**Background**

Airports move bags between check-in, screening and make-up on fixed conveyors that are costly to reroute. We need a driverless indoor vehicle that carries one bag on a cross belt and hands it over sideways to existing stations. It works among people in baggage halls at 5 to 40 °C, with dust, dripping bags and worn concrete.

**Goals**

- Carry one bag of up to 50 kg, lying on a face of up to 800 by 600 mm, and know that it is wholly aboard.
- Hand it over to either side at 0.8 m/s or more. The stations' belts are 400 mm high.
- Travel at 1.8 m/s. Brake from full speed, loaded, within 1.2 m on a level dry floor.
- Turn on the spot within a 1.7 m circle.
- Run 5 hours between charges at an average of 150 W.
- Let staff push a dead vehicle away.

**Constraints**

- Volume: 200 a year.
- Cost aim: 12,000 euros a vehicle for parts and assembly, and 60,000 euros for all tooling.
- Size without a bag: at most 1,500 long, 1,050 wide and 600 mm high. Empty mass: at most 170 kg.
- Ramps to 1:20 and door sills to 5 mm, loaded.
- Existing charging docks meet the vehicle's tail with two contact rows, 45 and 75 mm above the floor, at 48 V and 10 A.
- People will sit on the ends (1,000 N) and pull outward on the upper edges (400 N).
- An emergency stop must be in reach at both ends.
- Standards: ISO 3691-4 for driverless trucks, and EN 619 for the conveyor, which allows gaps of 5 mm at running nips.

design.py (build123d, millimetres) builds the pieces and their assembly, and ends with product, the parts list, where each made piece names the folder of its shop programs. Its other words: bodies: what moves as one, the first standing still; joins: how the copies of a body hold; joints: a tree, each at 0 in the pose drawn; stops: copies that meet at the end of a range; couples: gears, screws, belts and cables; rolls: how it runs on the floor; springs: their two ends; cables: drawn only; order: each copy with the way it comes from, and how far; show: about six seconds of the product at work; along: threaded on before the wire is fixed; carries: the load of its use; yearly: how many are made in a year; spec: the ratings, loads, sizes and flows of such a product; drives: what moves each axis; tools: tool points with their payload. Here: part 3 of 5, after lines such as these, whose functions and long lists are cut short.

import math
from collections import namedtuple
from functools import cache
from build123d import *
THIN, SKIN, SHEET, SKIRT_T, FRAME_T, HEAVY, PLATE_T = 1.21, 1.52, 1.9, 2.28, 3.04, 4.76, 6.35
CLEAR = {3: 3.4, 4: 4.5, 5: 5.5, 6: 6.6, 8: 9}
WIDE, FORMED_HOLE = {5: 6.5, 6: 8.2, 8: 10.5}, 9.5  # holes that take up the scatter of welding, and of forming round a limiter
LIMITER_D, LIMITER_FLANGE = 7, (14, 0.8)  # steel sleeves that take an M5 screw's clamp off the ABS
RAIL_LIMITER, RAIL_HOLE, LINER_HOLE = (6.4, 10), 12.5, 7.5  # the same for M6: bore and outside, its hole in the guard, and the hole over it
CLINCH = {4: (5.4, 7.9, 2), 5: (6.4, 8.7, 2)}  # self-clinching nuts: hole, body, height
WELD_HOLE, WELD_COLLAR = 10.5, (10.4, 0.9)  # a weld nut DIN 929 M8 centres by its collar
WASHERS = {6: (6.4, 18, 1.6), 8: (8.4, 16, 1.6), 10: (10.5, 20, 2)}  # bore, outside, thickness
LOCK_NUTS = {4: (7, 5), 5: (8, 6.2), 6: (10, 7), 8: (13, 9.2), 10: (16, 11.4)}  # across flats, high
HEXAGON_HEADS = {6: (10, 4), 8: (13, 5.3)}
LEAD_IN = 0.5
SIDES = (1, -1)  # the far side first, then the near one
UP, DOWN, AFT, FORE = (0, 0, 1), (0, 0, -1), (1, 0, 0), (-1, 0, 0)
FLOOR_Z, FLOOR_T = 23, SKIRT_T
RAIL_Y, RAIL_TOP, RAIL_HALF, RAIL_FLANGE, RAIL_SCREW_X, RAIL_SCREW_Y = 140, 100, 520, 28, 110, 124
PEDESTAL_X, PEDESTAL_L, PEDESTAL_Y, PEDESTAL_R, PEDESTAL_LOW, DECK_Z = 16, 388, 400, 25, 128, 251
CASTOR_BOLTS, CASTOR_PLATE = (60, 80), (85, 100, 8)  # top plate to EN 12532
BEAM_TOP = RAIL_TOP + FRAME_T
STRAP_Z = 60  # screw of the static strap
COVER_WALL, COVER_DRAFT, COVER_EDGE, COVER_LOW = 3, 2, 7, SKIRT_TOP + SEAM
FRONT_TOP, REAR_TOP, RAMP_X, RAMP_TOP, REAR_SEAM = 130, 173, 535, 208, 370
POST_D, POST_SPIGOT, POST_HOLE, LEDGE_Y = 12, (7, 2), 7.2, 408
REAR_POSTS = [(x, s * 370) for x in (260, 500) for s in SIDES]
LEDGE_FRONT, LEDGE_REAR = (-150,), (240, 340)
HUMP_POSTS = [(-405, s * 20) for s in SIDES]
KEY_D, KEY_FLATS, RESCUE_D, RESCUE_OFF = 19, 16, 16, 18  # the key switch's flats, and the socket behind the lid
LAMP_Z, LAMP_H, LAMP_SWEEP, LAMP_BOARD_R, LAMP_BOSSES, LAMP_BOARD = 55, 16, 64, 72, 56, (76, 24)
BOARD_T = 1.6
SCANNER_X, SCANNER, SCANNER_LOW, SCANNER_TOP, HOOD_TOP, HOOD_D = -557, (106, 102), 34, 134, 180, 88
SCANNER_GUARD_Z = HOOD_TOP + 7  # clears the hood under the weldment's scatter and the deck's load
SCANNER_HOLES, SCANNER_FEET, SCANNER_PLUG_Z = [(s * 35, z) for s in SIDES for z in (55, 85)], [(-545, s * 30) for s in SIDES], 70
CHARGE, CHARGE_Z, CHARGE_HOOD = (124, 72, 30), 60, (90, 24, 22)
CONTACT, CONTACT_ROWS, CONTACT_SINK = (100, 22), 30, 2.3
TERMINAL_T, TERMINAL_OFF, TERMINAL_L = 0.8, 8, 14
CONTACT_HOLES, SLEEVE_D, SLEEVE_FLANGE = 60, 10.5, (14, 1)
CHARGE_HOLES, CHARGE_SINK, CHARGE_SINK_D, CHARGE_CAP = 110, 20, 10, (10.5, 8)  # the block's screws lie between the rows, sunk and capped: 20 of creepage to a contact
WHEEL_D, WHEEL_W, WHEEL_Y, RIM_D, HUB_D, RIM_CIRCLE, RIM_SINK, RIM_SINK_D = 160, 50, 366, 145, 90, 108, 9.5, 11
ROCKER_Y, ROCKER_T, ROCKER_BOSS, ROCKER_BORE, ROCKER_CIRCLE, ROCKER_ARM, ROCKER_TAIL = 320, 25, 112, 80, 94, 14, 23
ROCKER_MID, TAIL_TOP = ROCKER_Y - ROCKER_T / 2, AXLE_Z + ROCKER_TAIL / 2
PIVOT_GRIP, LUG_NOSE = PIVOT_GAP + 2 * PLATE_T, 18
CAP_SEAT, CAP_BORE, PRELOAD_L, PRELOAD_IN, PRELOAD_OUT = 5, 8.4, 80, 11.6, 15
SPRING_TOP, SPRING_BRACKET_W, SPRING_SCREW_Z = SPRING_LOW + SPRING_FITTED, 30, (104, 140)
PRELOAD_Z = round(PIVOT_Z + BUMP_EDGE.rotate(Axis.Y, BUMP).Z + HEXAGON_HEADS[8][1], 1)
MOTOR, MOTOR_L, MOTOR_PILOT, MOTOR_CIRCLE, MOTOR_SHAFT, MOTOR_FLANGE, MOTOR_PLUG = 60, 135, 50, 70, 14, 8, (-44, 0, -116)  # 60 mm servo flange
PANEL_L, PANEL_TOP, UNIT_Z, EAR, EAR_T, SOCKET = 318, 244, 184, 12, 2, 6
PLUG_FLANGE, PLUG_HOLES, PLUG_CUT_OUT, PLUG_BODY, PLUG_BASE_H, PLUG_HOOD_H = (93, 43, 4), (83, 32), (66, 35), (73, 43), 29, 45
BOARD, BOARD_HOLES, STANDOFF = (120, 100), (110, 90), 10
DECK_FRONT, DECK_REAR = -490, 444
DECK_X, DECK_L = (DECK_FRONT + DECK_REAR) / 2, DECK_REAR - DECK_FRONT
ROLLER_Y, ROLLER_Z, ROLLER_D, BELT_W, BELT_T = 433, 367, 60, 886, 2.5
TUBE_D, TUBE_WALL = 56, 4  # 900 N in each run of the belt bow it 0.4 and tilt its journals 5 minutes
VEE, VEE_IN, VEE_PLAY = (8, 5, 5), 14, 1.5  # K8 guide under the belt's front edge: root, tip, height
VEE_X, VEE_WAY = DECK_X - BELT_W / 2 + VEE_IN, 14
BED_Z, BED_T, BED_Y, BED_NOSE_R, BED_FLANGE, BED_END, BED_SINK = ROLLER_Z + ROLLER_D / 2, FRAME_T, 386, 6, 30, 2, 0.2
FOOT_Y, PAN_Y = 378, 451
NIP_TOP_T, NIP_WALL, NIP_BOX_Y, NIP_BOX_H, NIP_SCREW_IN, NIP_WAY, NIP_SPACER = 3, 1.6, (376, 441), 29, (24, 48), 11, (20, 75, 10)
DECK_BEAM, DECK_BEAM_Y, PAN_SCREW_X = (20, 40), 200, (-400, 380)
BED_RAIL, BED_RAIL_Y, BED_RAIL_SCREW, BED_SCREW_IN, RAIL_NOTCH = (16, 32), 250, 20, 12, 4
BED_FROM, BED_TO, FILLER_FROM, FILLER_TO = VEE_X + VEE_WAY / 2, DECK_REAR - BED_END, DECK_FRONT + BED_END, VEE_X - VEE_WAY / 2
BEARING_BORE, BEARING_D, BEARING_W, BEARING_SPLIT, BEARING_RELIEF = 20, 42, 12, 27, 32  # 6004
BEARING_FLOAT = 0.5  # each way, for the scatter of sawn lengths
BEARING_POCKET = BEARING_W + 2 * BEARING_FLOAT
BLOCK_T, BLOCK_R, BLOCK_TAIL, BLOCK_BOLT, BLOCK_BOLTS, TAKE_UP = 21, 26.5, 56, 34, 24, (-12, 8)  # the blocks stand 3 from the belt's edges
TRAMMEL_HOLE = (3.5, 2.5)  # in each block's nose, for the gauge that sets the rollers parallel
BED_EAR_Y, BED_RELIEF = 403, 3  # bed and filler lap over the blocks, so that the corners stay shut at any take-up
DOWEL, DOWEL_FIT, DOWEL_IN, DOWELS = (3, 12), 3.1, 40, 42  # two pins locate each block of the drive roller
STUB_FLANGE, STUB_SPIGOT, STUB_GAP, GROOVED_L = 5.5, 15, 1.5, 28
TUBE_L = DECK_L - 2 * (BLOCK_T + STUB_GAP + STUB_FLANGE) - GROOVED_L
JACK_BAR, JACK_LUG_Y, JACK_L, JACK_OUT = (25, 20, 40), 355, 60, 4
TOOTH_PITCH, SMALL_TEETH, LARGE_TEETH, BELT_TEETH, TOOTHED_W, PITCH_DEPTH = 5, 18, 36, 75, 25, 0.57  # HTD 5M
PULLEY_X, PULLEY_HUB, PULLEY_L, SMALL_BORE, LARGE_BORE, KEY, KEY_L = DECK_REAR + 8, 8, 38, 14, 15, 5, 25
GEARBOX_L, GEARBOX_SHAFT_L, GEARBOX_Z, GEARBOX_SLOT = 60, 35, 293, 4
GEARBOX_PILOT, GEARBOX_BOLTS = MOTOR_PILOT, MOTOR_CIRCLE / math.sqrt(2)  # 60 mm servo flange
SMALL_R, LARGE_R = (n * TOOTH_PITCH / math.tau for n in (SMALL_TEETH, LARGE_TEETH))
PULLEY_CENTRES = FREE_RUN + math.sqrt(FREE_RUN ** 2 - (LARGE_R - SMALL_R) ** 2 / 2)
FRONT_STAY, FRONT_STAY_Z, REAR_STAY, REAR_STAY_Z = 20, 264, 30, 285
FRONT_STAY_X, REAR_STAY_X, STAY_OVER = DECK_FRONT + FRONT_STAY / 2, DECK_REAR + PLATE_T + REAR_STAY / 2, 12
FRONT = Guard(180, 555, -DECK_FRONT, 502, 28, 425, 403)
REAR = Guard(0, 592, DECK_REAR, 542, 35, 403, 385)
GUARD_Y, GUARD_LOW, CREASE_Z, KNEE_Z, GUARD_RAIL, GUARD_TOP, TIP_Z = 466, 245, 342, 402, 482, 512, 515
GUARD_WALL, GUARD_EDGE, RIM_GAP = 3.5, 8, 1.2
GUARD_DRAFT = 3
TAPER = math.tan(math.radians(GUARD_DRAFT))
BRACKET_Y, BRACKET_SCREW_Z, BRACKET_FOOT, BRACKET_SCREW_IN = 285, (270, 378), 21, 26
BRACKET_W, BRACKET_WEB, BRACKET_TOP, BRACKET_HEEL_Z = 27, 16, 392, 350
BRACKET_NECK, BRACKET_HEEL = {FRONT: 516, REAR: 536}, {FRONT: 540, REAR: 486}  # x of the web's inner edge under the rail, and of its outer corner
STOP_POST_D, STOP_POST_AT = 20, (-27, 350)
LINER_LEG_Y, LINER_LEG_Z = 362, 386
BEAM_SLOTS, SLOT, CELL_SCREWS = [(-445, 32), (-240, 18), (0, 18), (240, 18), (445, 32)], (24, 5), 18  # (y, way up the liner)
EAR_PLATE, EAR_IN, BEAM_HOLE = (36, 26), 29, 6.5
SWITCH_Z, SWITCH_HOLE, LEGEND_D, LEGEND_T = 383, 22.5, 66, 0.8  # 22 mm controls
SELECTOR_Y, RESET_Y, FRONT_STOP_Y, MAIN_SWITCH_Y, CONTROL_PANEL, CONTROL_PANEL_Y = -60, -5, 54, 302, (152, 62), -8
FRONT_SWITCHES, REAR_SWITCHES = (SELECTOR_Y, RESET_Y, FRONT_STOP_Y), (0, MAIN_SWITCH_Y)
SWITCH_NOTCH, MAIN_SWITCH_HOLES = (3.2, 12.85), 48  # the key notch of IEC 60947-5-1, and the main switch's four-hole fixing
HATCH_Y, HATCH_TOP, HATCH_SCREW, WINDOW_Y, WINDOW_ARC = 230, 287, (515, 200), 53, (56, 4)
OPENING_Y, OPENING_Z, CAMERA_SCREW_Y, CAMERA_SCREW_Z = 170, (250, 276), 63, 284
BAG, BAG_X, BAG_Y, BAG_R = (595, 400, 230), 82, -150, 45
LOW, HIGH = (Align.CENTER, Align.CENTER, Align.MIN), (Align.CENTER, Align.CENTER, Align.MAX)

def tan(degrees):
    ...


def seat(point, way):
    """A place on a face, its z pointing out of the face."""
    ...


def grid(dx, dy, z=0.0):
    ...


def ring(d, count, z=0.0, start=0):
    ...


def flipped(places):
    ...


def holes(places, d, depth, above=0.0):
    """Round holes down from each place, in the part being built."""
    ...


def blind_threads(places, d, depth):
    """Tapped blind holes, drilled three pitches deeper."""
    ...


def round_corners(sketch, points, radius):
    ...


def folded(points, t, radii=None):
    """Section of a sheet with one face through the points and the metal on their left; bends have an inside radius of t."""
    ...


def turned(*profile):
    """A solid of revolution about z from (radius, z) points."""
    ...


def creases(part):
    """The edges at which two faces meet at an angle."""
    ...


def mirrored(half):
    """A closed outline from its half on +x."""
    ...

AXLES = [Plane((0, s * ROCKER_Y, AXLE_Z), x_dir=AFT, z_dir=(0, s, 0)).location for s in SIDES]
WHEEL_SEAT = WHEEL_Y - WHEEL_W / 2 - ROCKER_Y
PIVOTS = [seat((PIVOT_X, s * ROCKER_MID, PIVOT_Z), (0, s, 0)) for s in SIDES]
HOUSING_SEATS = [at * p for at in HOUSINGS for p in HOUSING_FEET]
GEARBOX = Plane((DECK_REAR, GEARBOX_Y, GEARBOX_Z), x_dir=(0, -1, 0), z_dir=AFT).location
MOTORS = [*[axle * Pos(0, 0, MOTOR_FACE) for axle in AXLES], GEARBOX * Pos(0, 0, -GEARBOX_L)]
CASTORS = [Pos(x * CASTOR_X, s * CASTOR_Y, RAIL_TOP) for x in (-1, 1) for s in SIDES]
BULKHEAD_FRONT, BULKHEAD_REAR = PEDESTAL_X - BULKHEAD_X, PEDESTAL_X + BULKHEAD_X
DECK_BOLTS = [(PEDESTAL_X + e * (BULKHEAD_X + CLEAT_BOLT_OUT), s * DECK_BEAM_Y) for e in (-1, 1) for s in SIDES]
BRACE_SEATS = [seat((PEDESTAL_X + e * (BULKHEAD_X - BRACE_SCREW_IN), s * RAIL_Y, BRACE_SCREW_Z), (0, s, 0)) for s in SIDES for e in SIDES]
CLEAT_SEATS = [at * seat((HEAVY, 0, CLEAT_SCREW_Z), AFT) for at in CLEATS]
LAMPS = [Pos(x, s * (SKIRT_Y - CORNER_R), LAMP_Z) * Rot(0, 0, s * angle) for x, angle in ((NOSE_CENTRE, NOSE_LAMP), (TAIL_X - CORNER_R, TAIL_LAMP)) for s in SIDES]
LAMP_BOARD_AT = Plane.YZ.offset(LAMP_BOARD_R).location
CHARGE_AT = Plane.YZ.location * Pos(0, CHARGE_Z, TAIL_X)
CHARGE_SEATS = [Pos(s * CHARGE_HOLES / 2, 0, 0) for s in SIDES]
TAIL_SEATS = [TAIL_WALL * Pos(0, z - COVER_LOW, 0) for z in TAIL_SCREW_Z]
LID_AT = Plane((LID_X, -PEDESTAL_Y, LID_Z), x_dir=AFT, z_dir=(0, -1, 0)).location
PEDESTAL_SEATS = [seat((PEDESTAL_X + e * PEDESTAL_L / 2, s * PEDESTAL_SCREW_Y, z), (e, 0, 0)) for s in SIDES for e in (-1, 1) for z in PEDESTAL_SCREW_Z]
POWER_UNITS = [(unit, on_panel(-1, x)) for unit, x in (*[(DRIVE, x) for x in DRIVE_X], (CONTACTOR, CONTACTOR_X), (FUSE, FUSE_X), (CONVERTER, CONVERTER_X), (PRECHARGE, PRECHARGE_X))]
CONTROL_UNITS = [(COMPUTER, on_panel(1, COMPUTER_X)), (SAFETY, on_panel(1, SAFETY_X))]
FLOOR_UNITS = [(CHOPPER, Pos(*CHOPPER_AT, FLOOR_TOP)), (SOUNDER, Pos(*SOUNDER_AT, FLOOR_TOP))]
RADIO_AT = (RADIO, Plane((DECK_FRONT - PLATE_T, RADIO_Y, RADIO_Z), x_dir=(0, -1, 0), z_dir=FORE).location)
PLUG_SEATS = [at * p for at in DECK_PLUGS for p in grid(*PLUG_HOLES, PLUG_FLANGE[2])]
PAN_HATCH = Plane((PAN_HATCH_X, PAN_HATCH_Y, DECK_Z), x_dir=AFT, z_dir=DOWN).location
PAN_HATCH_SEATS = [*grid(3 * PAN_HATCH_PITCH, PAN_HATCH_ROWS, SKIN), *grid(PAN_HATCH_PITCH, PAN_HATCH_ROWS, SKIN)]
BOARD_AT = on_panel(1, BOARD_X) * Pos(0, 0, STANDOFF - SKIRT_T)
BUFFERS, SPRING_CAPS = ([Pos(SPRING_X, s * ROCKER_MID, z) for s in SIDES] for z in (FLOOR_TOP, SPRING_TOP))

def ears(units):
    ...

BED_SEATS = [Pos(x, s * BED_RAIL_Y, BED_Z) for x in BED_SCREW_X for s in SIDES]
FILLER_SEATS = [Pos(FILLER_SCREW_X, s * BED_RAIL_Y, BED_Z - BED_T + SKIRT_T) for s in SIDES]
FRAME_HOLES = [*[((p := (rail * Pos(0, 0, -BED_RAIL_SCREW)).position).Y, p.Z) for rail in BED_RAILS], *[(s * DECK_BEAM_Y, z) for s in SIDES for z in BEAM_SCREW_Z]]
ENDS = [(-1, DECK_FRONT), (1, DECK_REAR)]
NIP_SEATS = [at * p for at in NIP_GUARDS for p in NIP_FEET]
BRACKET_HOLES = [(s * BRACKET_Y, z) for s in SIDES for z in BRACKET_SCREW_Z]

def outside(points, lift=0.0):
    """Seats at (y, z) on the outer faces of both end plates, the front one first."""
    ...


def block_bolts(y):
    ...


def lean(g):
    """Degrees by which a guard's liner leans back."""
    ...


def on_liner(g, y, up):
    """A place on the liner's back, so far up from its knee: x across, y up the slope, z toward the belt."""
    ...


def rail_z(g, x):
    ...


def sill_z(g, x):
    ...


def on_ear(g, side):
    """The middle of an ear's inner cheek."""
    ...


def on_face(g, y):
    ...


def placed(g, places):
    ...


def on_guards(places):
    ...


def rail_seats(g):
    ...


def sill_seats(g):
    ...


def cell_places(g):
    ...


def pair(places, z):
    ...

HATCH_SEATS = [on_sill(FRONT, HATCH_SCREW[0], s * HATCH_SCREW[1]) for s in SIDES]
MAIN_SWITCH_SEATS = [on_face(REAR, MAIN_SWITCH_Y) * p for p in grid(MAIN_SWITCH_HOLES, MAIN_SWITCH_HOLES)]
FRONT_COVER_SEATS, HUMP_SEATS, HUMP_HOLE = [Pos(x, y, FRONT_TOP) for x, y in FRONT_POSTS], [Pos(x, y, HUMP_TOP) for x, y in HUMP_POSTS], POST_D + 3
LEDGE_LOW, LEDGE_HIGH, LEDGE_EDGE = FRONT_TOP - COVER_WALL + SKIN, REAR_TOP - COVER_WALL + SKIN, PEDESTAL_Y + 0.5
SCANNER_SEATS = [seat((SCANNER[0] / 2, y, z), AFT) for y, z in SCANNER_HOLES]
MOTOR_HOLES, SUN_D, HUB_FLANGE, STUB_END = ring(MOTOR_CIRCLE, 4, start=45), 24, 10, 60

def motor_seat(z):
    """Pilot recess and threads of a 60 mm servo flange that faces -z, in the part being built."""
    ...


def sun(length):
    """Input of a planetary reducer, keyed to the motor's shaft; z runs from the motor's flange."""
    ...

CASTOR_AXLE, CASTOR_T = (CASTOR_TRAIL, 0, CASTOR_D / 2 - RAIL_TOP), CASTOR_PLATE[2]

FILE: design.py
def make_slider_bed():
    """Level with the rollers' crests; both noses turn down, so that the belt meets no edge."""
    low, across, high = BED_Z - BED_FLANGE, *HEADS["ISO10642"][4][:2]
    section = folded([(BED_Y, low), (BED_Y, BED_Z), (-BED_Y, BED_Z), (-BED_Y, low)], BED_T, [BED_NOSE_R] * 2)
    ear, flat = DECK_REAR - BLOCK_T - 1, BED_Y - BED_NOSE_R - BED_T - BED_RELIEF
    with BuildPart() as bed:
        extrude(Plane.YZ.offset(BED_FROM) * section, ear - BED_RELIEF - BED_FROM, dir=AFT)
        with BuildSketch(Plane.XY.offset(BED_Z)):  # a flat end with two ears, over the bearing blocks
            with Locations((ear, 0)):
                Rectangle(4 * BED_RELIEF, 2 * flat)
            with Locations(((ear + BED_TO) / 2, 0)):
                RectangleRounded(BED_TO - ear, 2 * BED_EAR_Y, 2)
        extrude(amount=-BED_T)
        holes(BED_SEATS, CLEAR[4], BED_T)
        with Locations(*BED_SEATS):  # the heads lie just under the face
            Cone(2, across / 2 + BED_SINK, high + BED_SINK, align=HIGH, mode=Mode.SUBTRACT)
    return bed.part


def make_bed_filler():
    """Shuts the gap between the way for the belt's guide and the front liner; it is thinner than the bed, and the belt doesn't touch it."""
    with BuildPart() as filler:
        with BuildSketch(Plane.XY.offset(BED_Z - BED_T)):
            with Locations(((FILLER_FROM + FILLER_TO) / 2, 0)):
                RectangleRounded(FILLER_TO - FILLER_FROM, 2 * BED_EAR_Y, 2)
        extrude(amount=SKIRT_T)
        holes(FILLER_SEATS, CLEAR[4], SKIRT_T)
    return filler.part


def make_belt():
    """Taut and flat over the bed, at 0.25% stretch; the guide welded under its front edge runs in both rollers' grooves."""
    (root, tip, height), x = VEE, VEE_X - DECK_X
    with BuildPart() as belt:
        with BuildSketch(Plane.YZ):
            with Locations((0, ROLLER_Z)):
                SlotCenterToCenter(2 * ROLLER_Y, ROLLER_D + 2 * BELT_T)
                SlotCenterToCenter(2 * ROLLER_Y, ROLLER_D, mode=Mode.SUBTRACT)
        extrude(amount=BELT_W / 2, both=True)
        with BuildPart() as half:
            with BuildSketch(Plane.XZ.offset(-ROLLER_Y)) as section:
                Polygon(*[(x + dx, z) for dx, z in mirrored([(tip / 2, BED_Z - height), (root / 2, BED_Z)])], align=None)
            revolve(axis=Axis((0, ROLLER_Y, ROLLER_Z), FORE), revolution_arc=180)
            extrude(section.sketch, 2 * ROLLER_Y, dir=(0, -1, 0))
        add(half.part.rotate(Axis((0, 0, ROLLER_Z), AFT), 180))
    return belt.part


def make_roller_tube():
    with BuildPart() as tube:
        Cylinder(TUBE_D / 2, TUBE_L)
        Cylinder(TUBE_D / 2 - TUBE_WALL, TUBE_L, mode=Mode.SUBTRACT)
    return tube.part


LAGGING_WALL = (ROLLER_D - TUBE_D) / 2 - 0.05  # leaves room for the glue


def make_roller_lagging():
    """A length of extruded sleeve, blown on and bonded; it grips the belt."""
    with BuildPart() as sleeve:
        Cylinder(ROLLER_D / 2, TUBE_L)
        Cylinder(ROLLER_D / 2 - LAGGING_WALL, TUBE_L, mode=Mode.SUBTRACT)
    return sleeve.part


JOURNAL_FROM = STUB_FLANGE + STUB_GAP + BLOCK_T - BEARING_W - BEARING_FLOAT
JOURNAL_TO = JOURNAL_FROM + BEARING_W
PULLEY_FROM = JOURNAL_TO + BEARING_FLOAT + PULLEY_X - DECK_REAR
SPIGOT_R, JOURNAL_R = TUBE_D / 2 - TUBE_WALL - 0.1, BEARING_BORE / 2 + 0.006  # the journals are ground to m5 between centres, once the roller is welded
STUB_ROOT = [(SPIGOT_R - 1, -STUB_SPIGOT), (SPIGOT_R, 1 - STUB_SPIGOT), (SPIGOT_R, 0), (TUBE_D / 2, 0), (TUBE_D / 2, STUB_FLANGE - 0.5), (TUBE_D / 2 - 0.5, STUB_FLANGE),
             (12.5, STUB_FLANGE), (12.5, JOURNAL_FROM), (JOURNAL_R, JOURNAL_FROM)]
STUB_PROFILE = [*STUB_ROOT, (JOURNAL_R, JOURNAL_TO - 1), (JOURNAL_R - 0.5, JOURNAL_TO - 0.5)]
DRIVE_STUB_PROFILE = [*STUB_ROOT, (JOURNAL_R, JOURNAL_TO), (9.5, JOURNAL_TO + 1), (9.5, PULLEY_FROM), (LARGE_BORE / 2 - 0.01, PULLEY_FROM),
                      (LARGE_BORE / 2 - 0.01, PULLEY_FROM + PULLEY_L - 0.5), (LARGE_BORE / 2 - 0.5, PULLEY_FROM + PULLEY_L)]
GROOVED_PROFILE = [*[(r, z - GROOVED_L) for r, z in STUB_ROOT[:3]], (ROLLER_D / 2, -GROOVED_L), (ROLLER_D / 2, STUB_FLANGE - 0.5), (ROLLER_D / 2 - 0.5, STUB_FLANGE), *STUB_PROFILE[6:]]
GROOVE_Z, GROOVE_DEPTH, GROOVE_TOP = DECK_FRONT + BLOCK_T + STUB_GAP + STUB_FLANGE - VEE_X, VEE[2] + 1, VEE[0] + 2 * VEE_PLAY
GROOVE_FLOOR = GROOVE_TOP - GROOVE_DEPTH * (VEE[0] - VEE[1]) / VEE[2]
KEY_SINK = 3  # DIN 6885


def make_roller_stub():
    return turned((0, -STUB_SPIGOT), *STUB_PROFILE, (0, STUB_PROFILE[-1][1]))


def make_grooved_stub():
    """A roller's front end, as large as the lagging; its groove leads the belt."""
    r = ROLLER_D / 2
    flank = [(r, GROOVE_TOP / 2), (r - GROOVE_DEPTH, GROOVE_FLOOR / 2)]
    with BuildPart() as stub:
        add(turned((0, GROOVED_PROFILE[0][1]), *GROOVED_PROFILE, (0, GROOVED_PROFILE[-1][1])))
        add(turned(*[(x, GROOVE_Z + z) for x, z in flank], *[(x, GROOVE_Z - z) for x, z in flank[::-1]]), mode=Mode.SUBTRACT)
    return stub.part


def make_drive_stub():
    with BuildPart() as stub:
        add(turned((0, -STUB_SPIGOT), *DRIVE_STUB_PROFILE, (0, DRIVE_STUB_PROFILE[-1][1])))
        with BuildSketch(Plane.YZ.offset(LARGE_BORE / 2 - KEY_SINK)):
            with Locations((0, PULLEY_FROM + PULLEY_L / 2)):
                SlotOverall(KEY_L, KEY, rotation=90)
        extrude(amount=KEY, mode=Mode.SUBTRACT)
    return stub.part


def make_pulley_key():
    with BuildPart() as key:
        with BuildSketch(Plane.YZ.offset(LARGE_BORE / 2 - KEY_SINK)):
            with Locations((0, PULLEY_L / 2)):
                SlotOverall(KEY_L, KEY, rotation=90)
        extrude(amount=KEY)
    return key.part


TRAMMEL_SEAT = seat((-BLOCK_R, 0, BLOCK_T / 2), FORE)


def make_bearing_block():
    """The bearing's pocket opens toward the end plate, which shuts it."""
    with BuildPart() as block:
        with BuildSketch() as outline:
            Circle(BLOCK_R)
            Rectangle(BLOCK_TAIL, 2 * BLOCK_R, align=(Align.MIN, Align.CENTER))
            round_corners(outline, [(BLOCK_TAIL, s * BLOCK_R) for s in SIDES], 2)
        extrude(amount=BLOCK_T)
        holes(flipped([Pos()]), BEARING_D, BEARING_POCKET)
        chamfer(block.faces().sort_by(Axis.Z)[0].inner_wires()[0].edges(), LEAD_IN)
        holes(flipped([Pos()]), BEARING_RELIEF, BLOCK_T)
        holes([Pos(BLOCK_BOLT, s * BLOCK_BOLTS / 2, BLOCK_T) for s in SIDES], 6, BLOCK_T)
        holes(flipped([Pos(DOWEL_IN, s * DOWELS / 2, 0) for s in SIDES]), DOWEL_FIT, DOWEL[1] / 2 + 2)
        blind_threads([seat((x, s * BLOCK_R, BLOCK_T / 2), (0, s, 0)) for x in NIP_SCREW_IN for s in SIDES], 5, 10)  # the nip guard hangs on whichever flank is down
        holes([TRAMMEL_SEAT], *TRAMMEL_HOLE)
        with Locations(TRAMMEL_SEAT * Pos(0, 0, -TRAMMEL_HOLE[1])):  # the drill's point
            Cone(0, TRAMMEL_HOLE[0] / 2, 0.3 * TRAMMEL_HOLE[0], align=HIGH, mode=Mode.SUBTRACT)
    return block.part


def make_dowel():
    r, length = DOWEL[0] / 2, DOWEL[1]
    return turned((0, 0), (r - 0.3, 0), (r, 0.3), (r, length - 0.3), (r - 0.3, length), (0, length))


def make_bearing_inner():
    return turned((BEARING_BORE / 2, 0), (BEARING_SPLIT / 2, 0), (BEARING_SPLIT / 2, BEARING_W), (BEARING_BORE / 2, BEARING_W))


def make_bearing_outer():
    r, inner = BEARING_D / 2, BEARING_SPLIT / 2 + 0.1
    return turned((inner, 0), (r - 0.3, 0), (r, 0.3), (r, BEARING_W - 0.3), (r - 0.3, BEARING_W), (inner, BEARING_W))


JACK_SEATS = [seat((-JACK_BAR[0] / 2, 0, s * BLOCK_BOLTS / 2), FORE) for s in SIDES]
JACK_HOLE = seat((JACK_OUT, JACK_BAR[1] / 2, 0), (0, 1, 0))


def make_take_up_block():
    with BuildPart() as block:
        Box(*JACK_BAR)
        holes(JACK_SEATS, CLEAR[6], JACK_BAR[0])
    return block.part


def make_take_up_lug():
    with BuildPart() as lug:
        Box(*JACK_BAR)
        blind_threads(JACK_SEATS, 6, 16)
        holes([JACK_HOLE], 8, JACK_BAR[1])
    return lug.part


def stay(side, length, screw_z, d):
    """Props an end of the deck and lifts off with it; it is set down on its seat before its screw is tightened."""
    with BuildPart() as bar:
        Box(side, side, length, align=LOW)
        holes([seat((side / 2, 0, screw_z), AFT)], d, side)
    return bar.part


FRONT_STAY_LOW = SCANNER_GUARD_Z + HEAVY


def make_front_stay():
    return stay(FRONT_STAY, FRONT_STAY_Z + STAY_OVER - FRONT_STAY_LOW, FRONT_STAY_Z - FRONT_STAY_LOW, 6)


def make_rear_stay():
    return stay(REAR_STAY, REAR_STAY_Z + STAY_OVER - BEAM_TOP, REAR_STAY_Z - BEAM_TOP, WIDE[6])


# ---- Belt drive
def make_gearbox_housing():
    with BuildPart() as housing:
        Cylinder(MOTOR / 2, GEARBOX_L, align=HIGH)
        for z, depth in ((0, 12), (14 - GEARBOX_L, 14)):
            with BuildSketch(Plane.XY.offset(z)):
                RectangleRounded(MOTOR, MOTOR, 4)
            extrude(amount=-depth)
        Cylinder(GEARBOX_PILOT / 2, 3, align=LOW)
        holes([Pos(0, 0, 3)], SUN_D + 0.2, GEARBOX_L + 3)
        holes(grid(GEARBOX_BOLTS, GEARBOX_BOLTS), 5, 11)
        motor_seat(-GEARBOX_L)
    return housing.part


def make_gearbox_sun():
    return sun(GEARBOX_L - 22)


def make_gearbox_shaft():
    r, shoulder = SMALL_BORE / 2, PULLEY_X - DECK_REAR
    with BuildPart() as shaft:
        add(turned((0, -21.5), (SUN_D / 2, -21.5), (SUN_D / 2, 3), (8.5, 3), (8.5, shoulder), (r, shoulder), (r, GEARBOX_SHAFT_L), (0, GEARBOX_SHAFT_L)))
        with Locations((0.5 - r, 0, (shoulder + GEARBOX_SHAFT_L) / 2)):  # its key
            Box(KEY, KEY, KEY_L)
    return shaft.part


def make_pulley(teeth, bore, hub, key, screw, flange=0):
    """Only the small pulley has flanges: the belt goes on with it, and slides over the large one."""
    r, face = teeth * TOOTH_PITCH / math.tau - PITCH_DEPTH, PULLEY_L - PULLEY_HUB - 2 * flange
    with BuildPart() as pulley:
        Cylinder(hub / 2, PULLEY_HUB, align=LOW)
        if flange:
            with Locations((0, 0, PULLEY_HUB), (0, 0, PULLEY_L - flange)):
                Cylinder(r + 2.4, flange, align=LOW)
        with BuildSketch(Plane.XY.offset(PULLEY_HUB + flange)):
            Circle(r)
            with PolarLocations(r - 0.6, teeth):
                Circle(1.55, mode=Mode.SUBTRACT)
        extrude(amount=face)
        holes([Pos(0, 0, PULLEY_L)], bore, PULLEY_L)
        Box(bore / 2 + 0.46 * key, key, PULLEY_L, align=(Align.MIN, Align.CENTER, Align.MIN), mode=Mode.SUBTRACT)
        holes([seat((0, hub / 2, PULLEY_HUB / 2), (0, 1, 0))], screw, hub / 2)
    return pulley.part


def make_toothed_belt():
    """From the small pulley's axis along +x; its teeth are left out."""
    tilt = math.degrees(math.asin((LARGE_R - SMALL_R) / PULLEY_CENTRES))
    with BuildPart() as belt:
        with BuildSketch():
            for grow, mode in ((1.17, Mode.ADD), (-PITCH_DEPTH, Mode.SUBTRACT)):
                with BuildLine():
                    small = CenterArc((0, 0), SMALL_R + grow, 90 + tilt, 180 - 2 * tilt)
                    large = CenterArc((PULLEY_CENTRES, 0), LARGE_R + grow, -90 - tilt, 180 + 2 * tilt)
                    Line(small @ 1, large @ 0)
                    Line(large @ 1, small @ 0)
                make_face(mode=mode)
        extrude(amount=TOOTHED_W / 2, both=True)
    return belt.part


# ================================================================ Guards
GUARD_RUN_OUT = 20  # the forming tools reach this far past the rim


@cache
def guard_body(g, inset):
    depth = g.face - g.rim + GUARD_RUN_OUT
    half = [(FOOT_Y, GUARD_LOW), (GUARD_Y, CREASE_Z), (GUARD_Y, GUARD_TOP), (g.ear_top, GUARD_TOP), (g.ear_foot, GUARD_RAIL)]
    with BuildPart() as body:
        with BuildSketch(Plane.YZ.offset(g.face - depth)) as outline:
            Polygon(*mirrored(half), align=None)
            offset(amount=depth * TAPER - inset, kind=Kind.INTERSECTION)
            round_corners(outline, [(s * g.ear_foot, GUARD_RAIL) for s in SIDES], 2 + inset)
        extrude(amount=depth - inset, taper=GUARD_DRAFT)
        fillet(body.edges().filter_by(Axis.Y).group_by(Axis.X)[-1].sort_by(Axis.Z)[0], g.round - inset)
        fillet([e for e in creases(body.part) if e.center().X > g.rim], GUARD_EDGE - inset)
    return body.part


def guard(g, switches):
    rim, top = g.rim + RIM_GAP, TIP_Z + 30
    with BuildPart() as shell:
        add(guard_body(g, 0))
        add(guard_body(g, GUARD_WALL), mode=Mode.SUBTRACT)
        with BuildSketch(Plane.XZ):
            Polygon((0, 0), (rim, 0), (rim, KNEE_Z), (rim + (top - KNEE_Z) * tan(lean(g)), top), (0, top), align=None)
        extrude(amount=2 * GUARD_Y, both=True, mode=Mode.SUBTRACT)
        cheeks = [on_ear(g, s) for s in SIDES]
        holes([on_face(g, y) for y in switches], SWITCH_HOLE, GUARD_WALL + 1, 1)
        holes(rail_seats(g), RAIL_HOLE, GUARD_WALL + 1, 1)
        holes(sill_seats(g), FORMED_HOLE, GUARD_WALL + 1, 1)
        holes(cheeks, BEAM_HOLE, GUARD_WALL + 1, 1)
        holes(pair(cheeks, 0), CLEAR[3], GUARD_WALL + 1, 1)
    return shell.part


def hatch_opening():
    with BuildSketch() as opening:
        with Locations((0, sum(OPENING_Z) / 2)):
            RectangleRounded(2 * OPENING_Y, OPENING_Z[1] - OPENING_Z[0], 7)
    return opening.sketch


def make_front_guard():
    with BuildPart() as shell:
        add(guard(FRONT, FRONT_SWITCHES))
        extrude(Plane.YZ.offset(FRONT.face) * hatch_opening(), -FRONT.round, mode=Mode.SUBTRACT)
        holes(HATCH_SEATS, CLEAR[4], GUARD_WALL + 1, 1)
    return shell.part


STAY_NOTCH = (REAR_STAY + 6, REAR_STAY_X + REAR_STAY / 2 + 6)


def make_rear_guard():
    with BuildPart() as shell:
        add(guard(REAR, REAR_SWITCHES))
        with Locations((STAY_NOTCH[1], 0, GUARD_LOW)):  # notch for the rear stay
            Box(100, STAY_NOTCH[0], 30, align=(Align.MAX, Align.CENTER, Align.CENTER), mode=Mode.SUBTRACT)
        holes(MAIN_SWITCH_SEATS, CLEAR[4], GUARD_WALL + 1, 1)
    return shell.part

def liner(g):
    """The pale inner wall: a leg tucked between end plate and bed, the slope with its two ears, and a flange over the rail."""
    slope, rise = tan(lean(g)), math.cos(math.radians(lean(g)))
    corner_z = (rail_z(g, g.rim) + KNEE_Z * slope * TAPER) / (1 + slope * TAPER)
    corner, lip, flange_y = (g.rim + (corner_z - KNEE_Z) * slope, corner_z), g.face - GUARD_EDGE - 1, g.ear_foot - 10
    along = lambda up: (g.rim + up * rise * slope, KNEE_Z + up * rise)
    side = lambda x: GUARD_Y + (g.face - x) * TAPER - 1.5
    low, tip = 1, (TIP_Z - 2.5 - KNEE_Z) / rise
    relief = (corner_z - KNEE_Z) / rise - 3 * THIN
    half = [(side(g.rim), low), (side(g.peak), tip), (g.ear_top, tip), (flange_y + 8, relief), (flange_y, relief)]
    with BuildPart() as wall:
        with BuildSketch(Plane(on_liner(g, 0, 0))) as outline:
            Polygon(*mirrored(half[:4]), align=None)
            round_corners(outline, [(s * y, up) for y, up in half[1:3] for s in SIDES], 6)
            with Locations(*BEAM_SLOTS):
                SlotOverall(*SLOT, rotation=90, mode=Mode.SUBTRACT)
        extrude(amount=THIN)
        extrude(Plane.XZ * folded([along(relief - 5), corner, (lip, rail_z(g, lip))], THIN), flange_y, both=True)
        extrude(Plane.XZ * folded([(g.rim, LINER_LEG_Z), (g.rim, KNEE_Z), along(4)], THIN), LINER_LEG_Y, both=True)
        holes(pair(cell_places(g), THIN), CLEAR[3], THIN)
        holes(rail_seats(g), LINER_HOLE, 1, THIN + 1)
        with Locations(*[(g.rim, y, BED_Z - BED_T + 1) for y in (-BED_RAIL_Y, 0, BED_RAIL_Y)]):  # notches over the bed rails
            Box(4 * THIN, BED_RAIL[0] + 4, KNEE_Z - LINER_LEG_Z, align=HIGH, mode=Mode.SUBTRACT)
    return wall.part


def make_front_liner():
    return liner(FRONT)


def make_rear_liner():
    return liner(REAR)


def guard_bracket(g):
    """A gusset that stands on edge, with flanges for the end plate, the guard's sill and its rail. It bears a sitter, and the deck on a hoist."""
    back, wall, reach = g.rim + PLATE_T, GUARD_WALL / math.cos(math.radians(GUARD_DRAFT)), 2 * HEAVY + 1
    start, toe, nose = back + reach + 1, back + BRACKET_FOOT + 10, g.face - BRACKET_SCREW_IN + 13
    runs = [[(back, BRACKET_TOP), (back, sill_z(g, back) + wall + reach + 1)],
            [(x, sill_z(g, x) + wall) for x in (start, toe)],
            [(x, rail_z(g, x) - wall) for x in (nose, BRACKET_NECK[g])]]
    flanges = [(Plane((x0, -BRACKET_WEB, z0), x_dir=(0, 1, 0), z_dir=(x1 - x0, 0, z1 - z0)), math.hypot(x1 - x0, z1 - z0)) for (x0, z0), (x1, z1) in runs]
    roots = [(p.X, p.Z) for plane, length in flanges for p in (plane.from_local_coords((0, reach, z)) for z in (0, length))]
    throat = (roots[-1][0], BRACKET_TOP + roots[-1][0] - roots[0][0])  # the beams' lead passes between it and the liner
    with BuildPart() as bracket:
        with BuildSketch(Plane.XZ.offset(BRACKET_WEB)) as web:
            Polygon(*roots[:4], (BRACKET_HEEL[g], BRACKET_HEEL_Z), *roots[4:], throat, align=None)
            round_corners(web, [throat], 10)
        extrude(amount=HEAVY, dir=(0, 1, 0))
        for plane, length in flanges:
            extrude(plane * folded([(0, reach), (0, 0), (BRACKET_W, 0)], HEAVY), length, dir=plane.z_dir)
        for seats, d in ((rail_seats, 6), (sill_seats, 5)):
            holes([Pos(0, -BRACKET_Y, 0) * seats(g)[0]], d, GUARD_WALL + HEAVY + 1)
        holes([seat((back + HEAVY, 0, z), AFT) for z in BRACKET_SCREW_Z], CLEAR[5], HEAVY)
    return bracket.part


def make_front_guard_bracket():
    return guard_bracket(FRONT)


def make_rear_guard_bracket():
    return guard_bracket(REAR)


def stop_post(g):
    """Backs the guard's face beside its stop button, and takes the blow of the hand."""
    with BuildPart() as part:
        Cylinder(STOP_POST_D / 2, g.face - GUARD_WALL - g.rim - PLATE_T - 0.5, align=LOW)
        blind_threads([seat((0, 0, 0), DOWN)], 6, 12)
    return part.part


def make_front_stop_post():
    return stop_post(FRONT)


def make_rear_stop_post():
    return stop_post(REAR)


def make_ear_plate():
    with BuildPart() as plate:
        with BuildSketch():
            RectangleRounded(*EAR_PLATE, 2)
            SlotOverall(18, SLOT[1], rotation=90, mode=Mode.SUBTRACT)
        extrude(amount=THIN)
        holes(pair([Pos()], THIN), CLEAR[3], THIN)
    return plate.part


def make_control_panel():
    with BuildPart() as panel:
        with BuildSketch():
            with Locations((CONTROL_PANEL_Y, 0)):
                RectangleRounded(*CONTROL_PANEL, 3)
        extrude(amount=SKIN)
        holes([Pos(y, 0, SKIN) for y in FRONT_SWITCHES], SWITCH_HOLE, SKIN)
        with Locations((SELECTOR_Y, 0, 0)):
            Box(*SWITCH_NOTCH, SKIN, align=(Align.CENTER, Align.MIN, Align.MIN), mode=Mode.SUBTRACT)
    return panel.part


def make_camera_hatch():
    """Wraps the front guard's lower edge; the camera looks down through its window."""
    g, start = FRONT, FRONT.rim + 12
    corner = g.face - g.round * tan(45 - GUARD_DRAFT / 2)
    axis = (g.face - g.round, sill_z(g, g.face) + g.face - corner)
    with BuildPart() as hatch:
        extrude(Plane.XZ * folded([(g.face, HATCH_TOP), (g.face, GUARD_LOW), (start, sill_z(g, start))], THIN, [g.round]), HATCH_Y, both=True)
        with BuildSketch(Plane.XZ):
            Polygon(axis, *[(axis[0] + 3 * g.round, axis[1] - 3 * g.round * tan(a)) for a in WINDOW_ARC], align=None)
        extrude(amount=WINDOW_Y, both=True, mode=Mode.SUBTRACT)
        holes(HATCH_SEATS, CLEAR[5], 1, THIN + 1)
    return hatch.part


# ---- Sensors and switches
CAMERA_TOP, CAMERA_Y, CAMERA_EAR = 290, 55, 4


def make_camera():
    web, face = FRONT.rim + PLATE_T, FRONT.face - 5
    with BuildPart() as camera:
        with BuildSketch(Plane.XZ):
            Polygon((web, CAMERA_TOP), (web, 278), (web + 10, 278), (web + 10, 250), (face - 17, 250), (face, 267), (face, CAMERA_TOP), align=None)
        extrude(amount=CAMERA_Y, both=True)
        with Locations((web + CAMERA_EAR / 2, 0, CAMERA_SCREW_Z)):
            Box(CAMERA_EAR, 2 * CAMERA_SCREW_Y + 14, 12)
        holes([seat((web + CAMERA_EAR, s * CAMERA_SCREW_Y, CAMERA_SCREW_Z), AFT) for s in SIDES], CLEAR[4], CAMERA_EAR)
    return camera.part


CELL, EAR_CELL, EAR_LEAN = (28, 30, 24), (28, 18, 14), 34


def make_photocell(degrees, size=CELL):
    """A light-beam head on a wedge that leans with its wall, so that the beam lies level; head and wedge are one solid."""
    width, length, depth = size
    level = Vector(math.sin(math.radians(degrees)), -math.cos(math.radians(degrees)))
    top, bottom = Vector(length / 2, 0), Vector(-length / 2, 0)
    with BuildPart() as cell:
        with BuildSketch(Plane.YZ):
            Polygon(top, bottom, bottom + level * (depth - bottom.dot(level)), top + level * (depth - top.dot(level)), align=None)
        extrude(amount=width / 2, both=True)
        holes(pair([Pos()], 0), 3, 7)
    return cell.part


NECK_D, NECK_L, CONTACTS = 22, 13, (38, 30, 40)


def make_stop_collar():
    return turned((0, -NECK_L), (NECK_D / 2, -NECK_L), (NECK_D / 2, 0), (14.75, 0), (14.75, 10), (13.75, 11), (9.1, 11), (9.1, 0), (0, 0))


def make_stop_head():
    with BuildPart() as head:
        add(turned((0, 5), (9, 5), (9, 18), (17, 20), (17, 36), (0, 36)))
        fillet(head.edges().group_by(Axis.Z)[-1], 6)
    return head.part


def make_stop_legend():
    return turned((SWITCH_HOLE / 2, -LEGEND_T), (LEGEND_D / 2, -LEGEND_T), (LEGEND_D / 2, 0), (SWITCH_HOLE / 2, 0))


def make_contact_block():
    """Fixing ring and contacts of a 22 mm control, from the panel's back."""
    with BuildPart() as block:
        Box(*CONTACTS, align=HIGH)
        fillet(block.edges().filter_by(Axis.Z), 3)
        holes([Pos()], NECK_D, 11)
    return block.part


def make_reset_button():
    return turned((0, -NECK_L), (NECK_D / 2, -NECK_L), (NECK_D / 2, 0), (14.75, 0), (14.75, 10), (13.75, 11), (11.5, 11), (11.5, 9.5), (0, 9.5))


def make_mode_selector():
    with BuildPart() as selector:
        add(make_reset_button())
        with BuildSketch(Plane.XY.offset(9)):
            SlotOverall(22, 7, rotation=90)
        extrude(amount=14, taper=3)
        Box(SWITCH_NOTCH[0] - 0.2, SWITCH_NOTCH[1] - 0.2, SKIN - 0.2, align=(Align.CENTER, Align.MIN, Align.MAX))  # its lug stands in the panel's notch
    return selector.part


MAIN_SWITCH_PLATE, MAIN_SWITCH_BODY, MAIN_SWITCH_SINK = (64, 64, 8), (58, 58, 50), 2.5


def make_main_switch_front():
    with BuildPart() as front:
        Box(*MAIN_SWITCH_PLATE, align=LOW)
        fillet(front.edges().filter_by(Axis.Z), 4)
        Cylinder(NECK_D / 2, NECK_L, align=HIGH)
        holes([Pos(0, 0, MAIN_SWITCH_PLATE[2])], 10.1, MAIN_SWITCH_PLATE[2] + NECK_L)
        holes(grid(MAIN_SWITCH_HOLES, MAIN_SWITCH_HOLES, MAIN_SWITCH_PLATE[2]), CLEAR[4], MAIN_SWITCH_PLATE[2])
        holes(grid(MAIN_SWITCH_HOLES, MAIN_SWITCH_HOLES, MAIN_SWITCH_PLATE[2]), 8.2, MAIN_SWITCH_SINK)
    return front.part


def make_main_switch_body():
    with BuildPart() as body:
        Box(*MAIN_SWITCH_BODY, align=HIGH)
        fillet(body.edges().filter_by(Axis.Z), 3)
        holes([Pos()], NECK_D + 0.4, 11)
        holes(grid(MAIN_SWITCH_HOLES, MAIN_SWITCH_HOLES), 4, 10)
    return body.part


def make_main_switch_knob():
    base = MAIN_SWITCH_PLATE[2] + 0.1
    with BuildPart() as knob:
        add(turned((0, -NECK_L - 1.4), (5, -NECK_L - 1.4), (5, base), (21, base), (19, base + 8), (0, base + 8)))
        with BuildSketch(Plane.XY.offset(base + 4)):
            SlotOverall(50, 12)
        extrude(amount=26, taper=3)
    return knob.part


def make_key_switch():
    with BuildPart() as switch:
        add(turned((0, -38), (8, -38), (8, -14), (KEY_D / 2, -14), (KEY_D / 2, 0), (11.5, 0), (11.5, 2), (9, 4), (0, 4)))
        with Locations(*[(s * (KEY_FLATS / 2 + 2), 0, 0) for s in SIDES]):
            Box(4, KEY_D, 14, align=HIGH, mode=Mode.SUBTRACT)
        with Locations((0, 0, 4)):
            Box(2, 9, 6, mode=Mode.SUBTRACT)
    return switch.part


RESCUE_L = 22


def make_rescue_socket():
    """Screwed in from behind, its mouth flush with the strap."""
    with BuildPart() as socket:
        add(turned((0, -RESCUE_L), (6, -RESCUE_L), (6, -HEAVY), (RESCUE_D / 2, -HEAVY), (RESCUE_D / 2, 0), (0, 0)))
        with BuildSketch(Plane.XY.offset(-HEAVY)):
            RegularPolygon(9.5, 6, major_radius=False)
        extrude(amount=-5)
        holes([Pos()], 11, 9)
    return socket.part


def make_suitcase():
    length, width, height = BAG
    with BuildPart() as case:
        Box(*BAG, align=LOW)
        fillet(case.edges(), BAG_R)
        with BuildSketch(Plane.XY.offset(0.48 * height)):  # zip
            RectangleRounded(length + 5, width + 5, BAG_R + 2.5)
        extrude(amount=14, both=True)
        with BuildSketch(Plane.XY.offset(0.68 * height)):  # handle
            with Locations((10, -width / 2)):
                RectangleRounded(210, 44, 14)
                RectangleRounded(130, 26, 8, mode=Mode.SUBTRACT)
        extrude(amount=10, both=True)
        with Locations(*[Pos(length / 2 + 12, s * (width / 2 - 45), z) * Rot(90, 0, 0) for s in SIDES for z in (45, height - 40)]):
            Cylinder(26, 40)
    return case.part


# ================================================================ Standard parts
HEADS = {"ISO4762": {4: (7, 4, 3), 5: (8.5, 5, 4), 6: (10, 6, 5), 8: (13, 8, 6), 10: (16, 10, 8)},
         "ISO7380": {3: (5.7, 1.65, 2), 4: (7.6, 2.2, 2.5), 5: (9.5, 2.75, 3), 6: (10.5, 3.3, 4)},
         "ISO10642": {4: (8.96, 2.48, 2.5)}, "FLANGED": {5: (11.8, 2.75, 3)}, "TAPPING": {2.9: (5.5, 2.4, 2)}}  # across, high, drive
THIN_NUT, WELD_NUT, PANEL_NUT = (13, 4), (14, 6.5), (22, 3)


@cache
def make_screw(name):
    kind, size = name.split()
    d, length = map(float, size.lstrip("M").split("x"))
    if kind == "ISO4017":
        return make_bolt(d, length)
    across, high, drive = HEADS[kind][d]
    crown = [(across / 2, 0.9 * high), (0.45 * across, high)] if kind == "ISO4762" else [(across / 2, 0.15 * high), (0.43 * across, 0.55 * high), (0.27 * across, high)]
    head, top = ([(d / 2, -high), (across / 2, 0)], 0) if kind == "ISO10642" else ([(d / 2, 0), (across / 2, 0), *crown], high)
    with BuildPart() as screw:
        add(turned((0, -length), (0.38 * d, -length), (d / 2, 0.12 * d - length), *head, (0, top)))
        with BuildSketch(Plane.XY.offset(top)):
            RegularPolygon(drive / 2, 6, major_radius=False)
        extrude(amount=-0.55 * high, mode=Mode.SUBTRACT)
    return screw.part


def make_set_screw(d, length):
    with BuildPart() as screw:
        Cylinder(d / 2, length, align=HIGH)
        with BuildSketch():
            RegularPolygon(d / 4, 6, major_radius=False)
        extrude(amount=-d / 2, mode=Mode.SUBTRACT)
    return screw.part


def make_nut(d, across, high):
    with BuildPart() as nut:
        with BuildSketch():
            RegularPolygon(across / 2, 6, major_radius=False)
            Circle(d / 2, mode=Mode.SUBTRACT)
        extrude(amount=high)
    return nut.part


def make_weld_nut():
    r, high = WELD_COLLAR[0] / 2, WELD_COLLAR[1]
    with BuildPart() as nut:
        add(make_nut(8, *WELD_NUT))
        add(turned((4, -high), (r, -high), (r, 0), (4, 0)))
    return nut.part


def make_lock_nut(d):
    return make_nut(d, *LOCK_NUTS[d])


def make_clinch_nut(d):
    shank, body, high = CLINCH[d]
    return turned((d / 2, -0.9), (shank / 2, -0.9), (shank / 2, 0), (body / 2, 0), (body / 2, high), (d / 2, high))


def make_stud(d, length):
    return turned((0, 0), (d / 2, 0), (d / 2, length - 0.6), (d / 2 - 0.6, length), (0, length))


def make_washer(d):
    bore, outer, t = WASHERS[d]
    return turned((bore / 2, 0), (outer / 2, 0), (outer / 2, t), (bore / 2, t))


def make_bolt(d, length):
    across, high = HEXAGON_HEADS[d]
    with BuildPart() as bolt:
        with BuildSketch():
            RegularPolygon(across / 2, 6, major_radius=False)
        extrude(amount=high)
        Cylinder(d / 2, length, align=HIGH)
    return bolt.part


def make_standoff():
    return turned((1.5, 0), (2.1, 0), (2.1, STANDOFF), (1.5, STANDOFF))


JACK_TIP = ROLLER_Y - BLOCK_BOLT - JACK_BAR[1] / 2
JACKS = [Pos(x + e * (PLATE_T + JACK_BAR[0] / 2), 0, ROLLER_Z) * Rot(0, 90 - 90 * e, 0) for e, x in ENDS]
BUTTONS = placed(FRONT, [on_face(FRONT, y) * Pos(0, 0, SKIN) for y in (SELECTOR_Y, RESET_Y)])
CHEEKS = on_guards(lambda g: [on_ear(g, s) for s in SIDES])

CASTOR_SEATS = [at * p for at in CASTORS for p in grid(*CASTOR_BOLTS)]
SLEEVE_SEATS = [CHARGE_AT * p for p in flipped(grid(CONTACT_HOLES, CONTACT_ROWS, -SLEEVE_FLANGE[1]))]
DECK_SEATS = [seat((x, y, DECK_Z - HEAVY), DOWN) for x, y in DECK_BOLTS]
REAR_STAY_SEAT = outside([(0, REAR_STAY_Z)], REAR_STAY)[1]
CHARGE_GRIP = CHARGE[2] - CHARGE_SINK
CHARGE_LIMITERS = [CHARGE_AT * p * Pos(0, 0, CHARGE_GRIP) for p in CHARGE_SEATS]
TOP_SEATS = [*FRONT_COVER_SEATS, *[Pos(x, y, REAR_TOP) for x, y in REAR_POSTS]]


def lifted(places, z):
    return [p * Pos(0, 0, z) for p in places]


# Every screw by its use: its standard, and the seats of its copies.
SCREWS = {
    "Castor screw": ("ISO4762 M8x20", flipped(lifted(CASTOR_SEATS, -CASTOR_T))),
    "Pivot screw": ("ISO4762 M10x60", lifted(PIVOTS, PIVOT_GRIP / 2)),
    "Reducer screw": ("ISO4762 M6x35", [at * p for at in AXLES for p in flipped(ring(ROCKER_CIRCLE, 6, -ROCKER_T))]),
    "Motor screw": ("ISO4762 M5x16", [at * Pos(0, 0, -MOTOR_FLANGE) * p for at in MOTORS for p in flipped(MOTOR_HOLES)]),
    "Rim screw": ("ISO4762 M6x50", [at * p for at in AXLES for p in ring(RIM_CIRCLE, 6, WHEEL_SEAT + WHEEL_W - RIM_SINK)]),
    "Spring bracket screw": ("ISO4762 M6x10", [seat((BULKHEAD_FRONT, s * ROCKER_MID, z), FORE) for s in SIDES for z in SPRING_SCREW_Z]),
    "Preload screw": (f"ISO4017 M8x{PRELOAD_L}", flipped(lifted(SPRING_CAPS, PRELOAD_Z - SPRING_TOP))),
    "Housing screw": ("ISO7380 M5x6", HOUSING_SEATS),
    "Scanner foot screw": ("ISO7380 M5x8", [seat((x, y, FLOOR_Z), DOWN) for x, y in SCANNER_FEET]),
    "Scanner screw": ("ISO4762 M5x10", [Pos(SCANNER_X + FRAME_T, 0, 0) * p for p in SCANNER_SEATS]),
    "Unit screw": ("ISO7380 M4x8", ears([*POWER_UNITS, *CONTROL_UNITS, *FLOOR_UNITS, RADIO_AT])),
    "Board screw": ("ISO7380 M3x6", [BOARD_AT * p for p in grid(*BOARD_HOLES, BOARD_T)]),
    "Plate screw": ("ISO7380 M5x8", [Pos(e * RAIL_SCREW_X, s * RAIL_SCREW_Y, RAIL_TOP + SKIRT_T) for s in SIDES for e in SIDES]),
    "Brace screw": ("ISO7380 M5x8", BRACE_SEATS),
    "Static strap screw": ("ISO7380 M5x8", [seat((BULKHEAD_REAR + 3, 0, STRAP_Z), AFT)]),
    "Lamp screw": ("TAPPING 2.9x9.5", [at * LAMP_BOARD_AT * p for at in LAMPS for p in flipped([Pos(s * LAMP_BOSSES / 2, 0, 0) for s in SIDES])]),
    "Contact screw": ("ISO4762 M6x35", [*lifted(SLEEVE_SEATS[:2], TERMINAL_T), *SLEEVE_SEATS[2:]]),
    "Charge block screw": ("ISO7380 M5x16", lifted(CHARGE_LIMITERS, LIMITER_FLANGE[1])),
    "Pedestal screw": ("ISO7380 M5x8", PEDESTAL_SEATS),
    "Lid screw": ("ISO7380 M4x6", [LID_AT]),
    "Cover screw": ("FLANGED M5x12", [*lifted(TOP_SEATS, LIMITER_FLANGE[1]),
                                     *[Pos(x, s * LEDGE_Y, z) for s in SIDES for xs, z in ((LEDGE_FRONT, LEDGE_LOW), (LEDGE_REAR, LEDGE_HIGH)) for x in xs]]),
    "Tail screw": ("FLANGED M5x10", lifted(TAIL_SEATS, LIMITER_FLANGE[1])),
    "Scanner guard screw": ("ISO7380 M5x16", [Pos(x, y, FRONT_STAY_LOW) for x, y in HUMP_POSTS]),
    "Stay screw": ("ISO4762 M6x20", outside([(0, FRONT_STAY_Z)])[:1]),
    "Rear stay screw": ("ISO4762 M6x40", lifted([REAR_STAY_SEAT], WASHERS[6][2])),
    "Deck frame screw": ("ISO4762 M8x25", outside(FRAME_HOLES)),
    "Deck bolt": ("ISO4762 M8x25", lifted(DECK_SEATS, WASHERS[8][2])),
    "Cleat screw": ("ISO4762 M8x16", lifted(CLEAT_SEATS, WASHERS[8][2])),
    "Nip guard screw": ("ISO7380 M5x20", NIP_SEATS),
    "Pan screw": ("ISO7380 M5x12", [seat((x, s * DECK_BEAM_Y, DECK_Z), DOWN) for x in PAN_SCREW_X for s in SIDES]),
    "Pan hatch screw": ("ISO7380 M5x8", [PAN_HATCH * p for p in PAN_HATCH_SEATS]),
    "Flange screw": ("ISO7380 M4x10", PLUG_SEATS),
    "Bed screw": ("ISO10642 M4x10", lifted(BED_SEATS, -BED_SINK)),
    "Filler screw": ("ISO7380 M4x10", FILLER_SEATS),
    "Block screw": ("ISO4762 M6x20", outside(block_bolts(BLOCK_BOLT - ROLLER_Y))),
    "Take-up screw": ("ISO4017 M6x45", outside(block_bolts(ROLLER_Y - BLOCK_BOLT), JACK_BAR[0])),
    "Lug screw": ("ISO4762 M6x20", [seat((x, y, z), (-e, 0, 0)) for e, x in ENDS for y, z in block_bolts(JACK_LUG_Y)]),
    "Gearbox screw": ("ISO4762 M5x16", [GEARBOX * p for p in grid(GEARBOX_BOLTS, GEARBOX_BOLTS, PLATE_T)]),
    "Bracket screw": ("ISO4762 M5x12", outside(BRACKET_HOLES, HEAVY)),
    "Stop post screw": ("ISO4762 M6x16", flipped(outside([STOP_POST_AT], -PLATE_T))),
    "Camera screw": ("ISO4762 M4x10", outside([(s * CAMERA_SCREW_Y, CAMERA_SCREW_Z) for s in SIDES], CAMERA_EAR)[:2]),
    "Sill screw": ("FLANGED M5x10", lifted(on_guards(sill_seats), LIMITER_FLANGE[1])),
    "Rail screw": ("ISO7380 M6x10", [p * Pos(0, 0, THIN) for p in on_guards(rail_seats)]),
    "Main switch screw": ("ISO7380 M4x16", lifted(MAIN_SWITCH_SEATS, MAIN_SWITCH_PLATE[2] - MAIN_SWITCH_SINK)),
    "Photocell screw": ("ISO7380 M3x6", pair(on_guards(cell_places), THIN)),
    "Ear screw": ("ISO7380 M3x10", pair(CHEEKS, THIN)),
    "Hatch screw": ("ISO7380 M4x12", [p * Pos(0, 0, THIN) for p in placed(FRONT, HATCH_SEATS)]),
}


def behind(name, grip, first=0, last=None):
    """The places of nuts so far behind a screw's seats."""
    return flipped(lifted(SCREWS[name][1][first:last], -grip))


# Sheet under 4 mm isn't tapped: each use lists its self-clinching nuts, and the piece that each is pressed into
CLINCH_NUTS = {
    "Plate nut": (4, behind("Unit screw", EAR_T + SKIRT_T, 0, 18), ["Power plate-1"] * 14 + ["Control plate-1"] * 4),
    "Floor nut": (4, behind("Unit screw", EAR_T + FLOOR_T, 18, 22), ["Floor plate-1"] * 4),
    "Housing nut": (5, behind("Housing screw", SKIN + FLOOR_T), ["Floor plate-1"] * 4),
    "Rail nut": (5, behind("Plate screw", SKIRT_T + FRAME_T), ["Frame rail-1"] * 2 + ["Frame rail-2"] * 2),
    "Bulkhead nut": (5, behind("Pedestal screw", SKIN + FRAME_T) + behind("Static strap screw", 3 + FRAME_T), [f"Bulkhead-{k}" for k in (1, 1, 2, 2, 1, 1, 2, 2, 2)]),
    "Charge block nut": (5, behind("Charge block screw", LIMITER_FLANGE[1] + CHARGE_GRIP + SKIRT_T), ["Tail skirt-1"] * 2),
    "Scanner nut": (5, behind("Scanner foot screw", FLOOR_T + FRAME_T), ["Scanner bracket-1"] * 2),
    "Tail nut": (5, behind("Tail screw", LIMITER_FLANGE[1] + COVER_WALL + SKIRT_T), ["Tail tab-1"] * 2),
    "Pan hatch nut": (5, behind("Pan hatch screw", SKIN + SHEET), ["Deck pan-1"] * 8),
    "Flange nut": (4, behind("Flange screw", PLUG_FLANGE[2] + SHEET), ["Deck pan-1"] * 8),
}
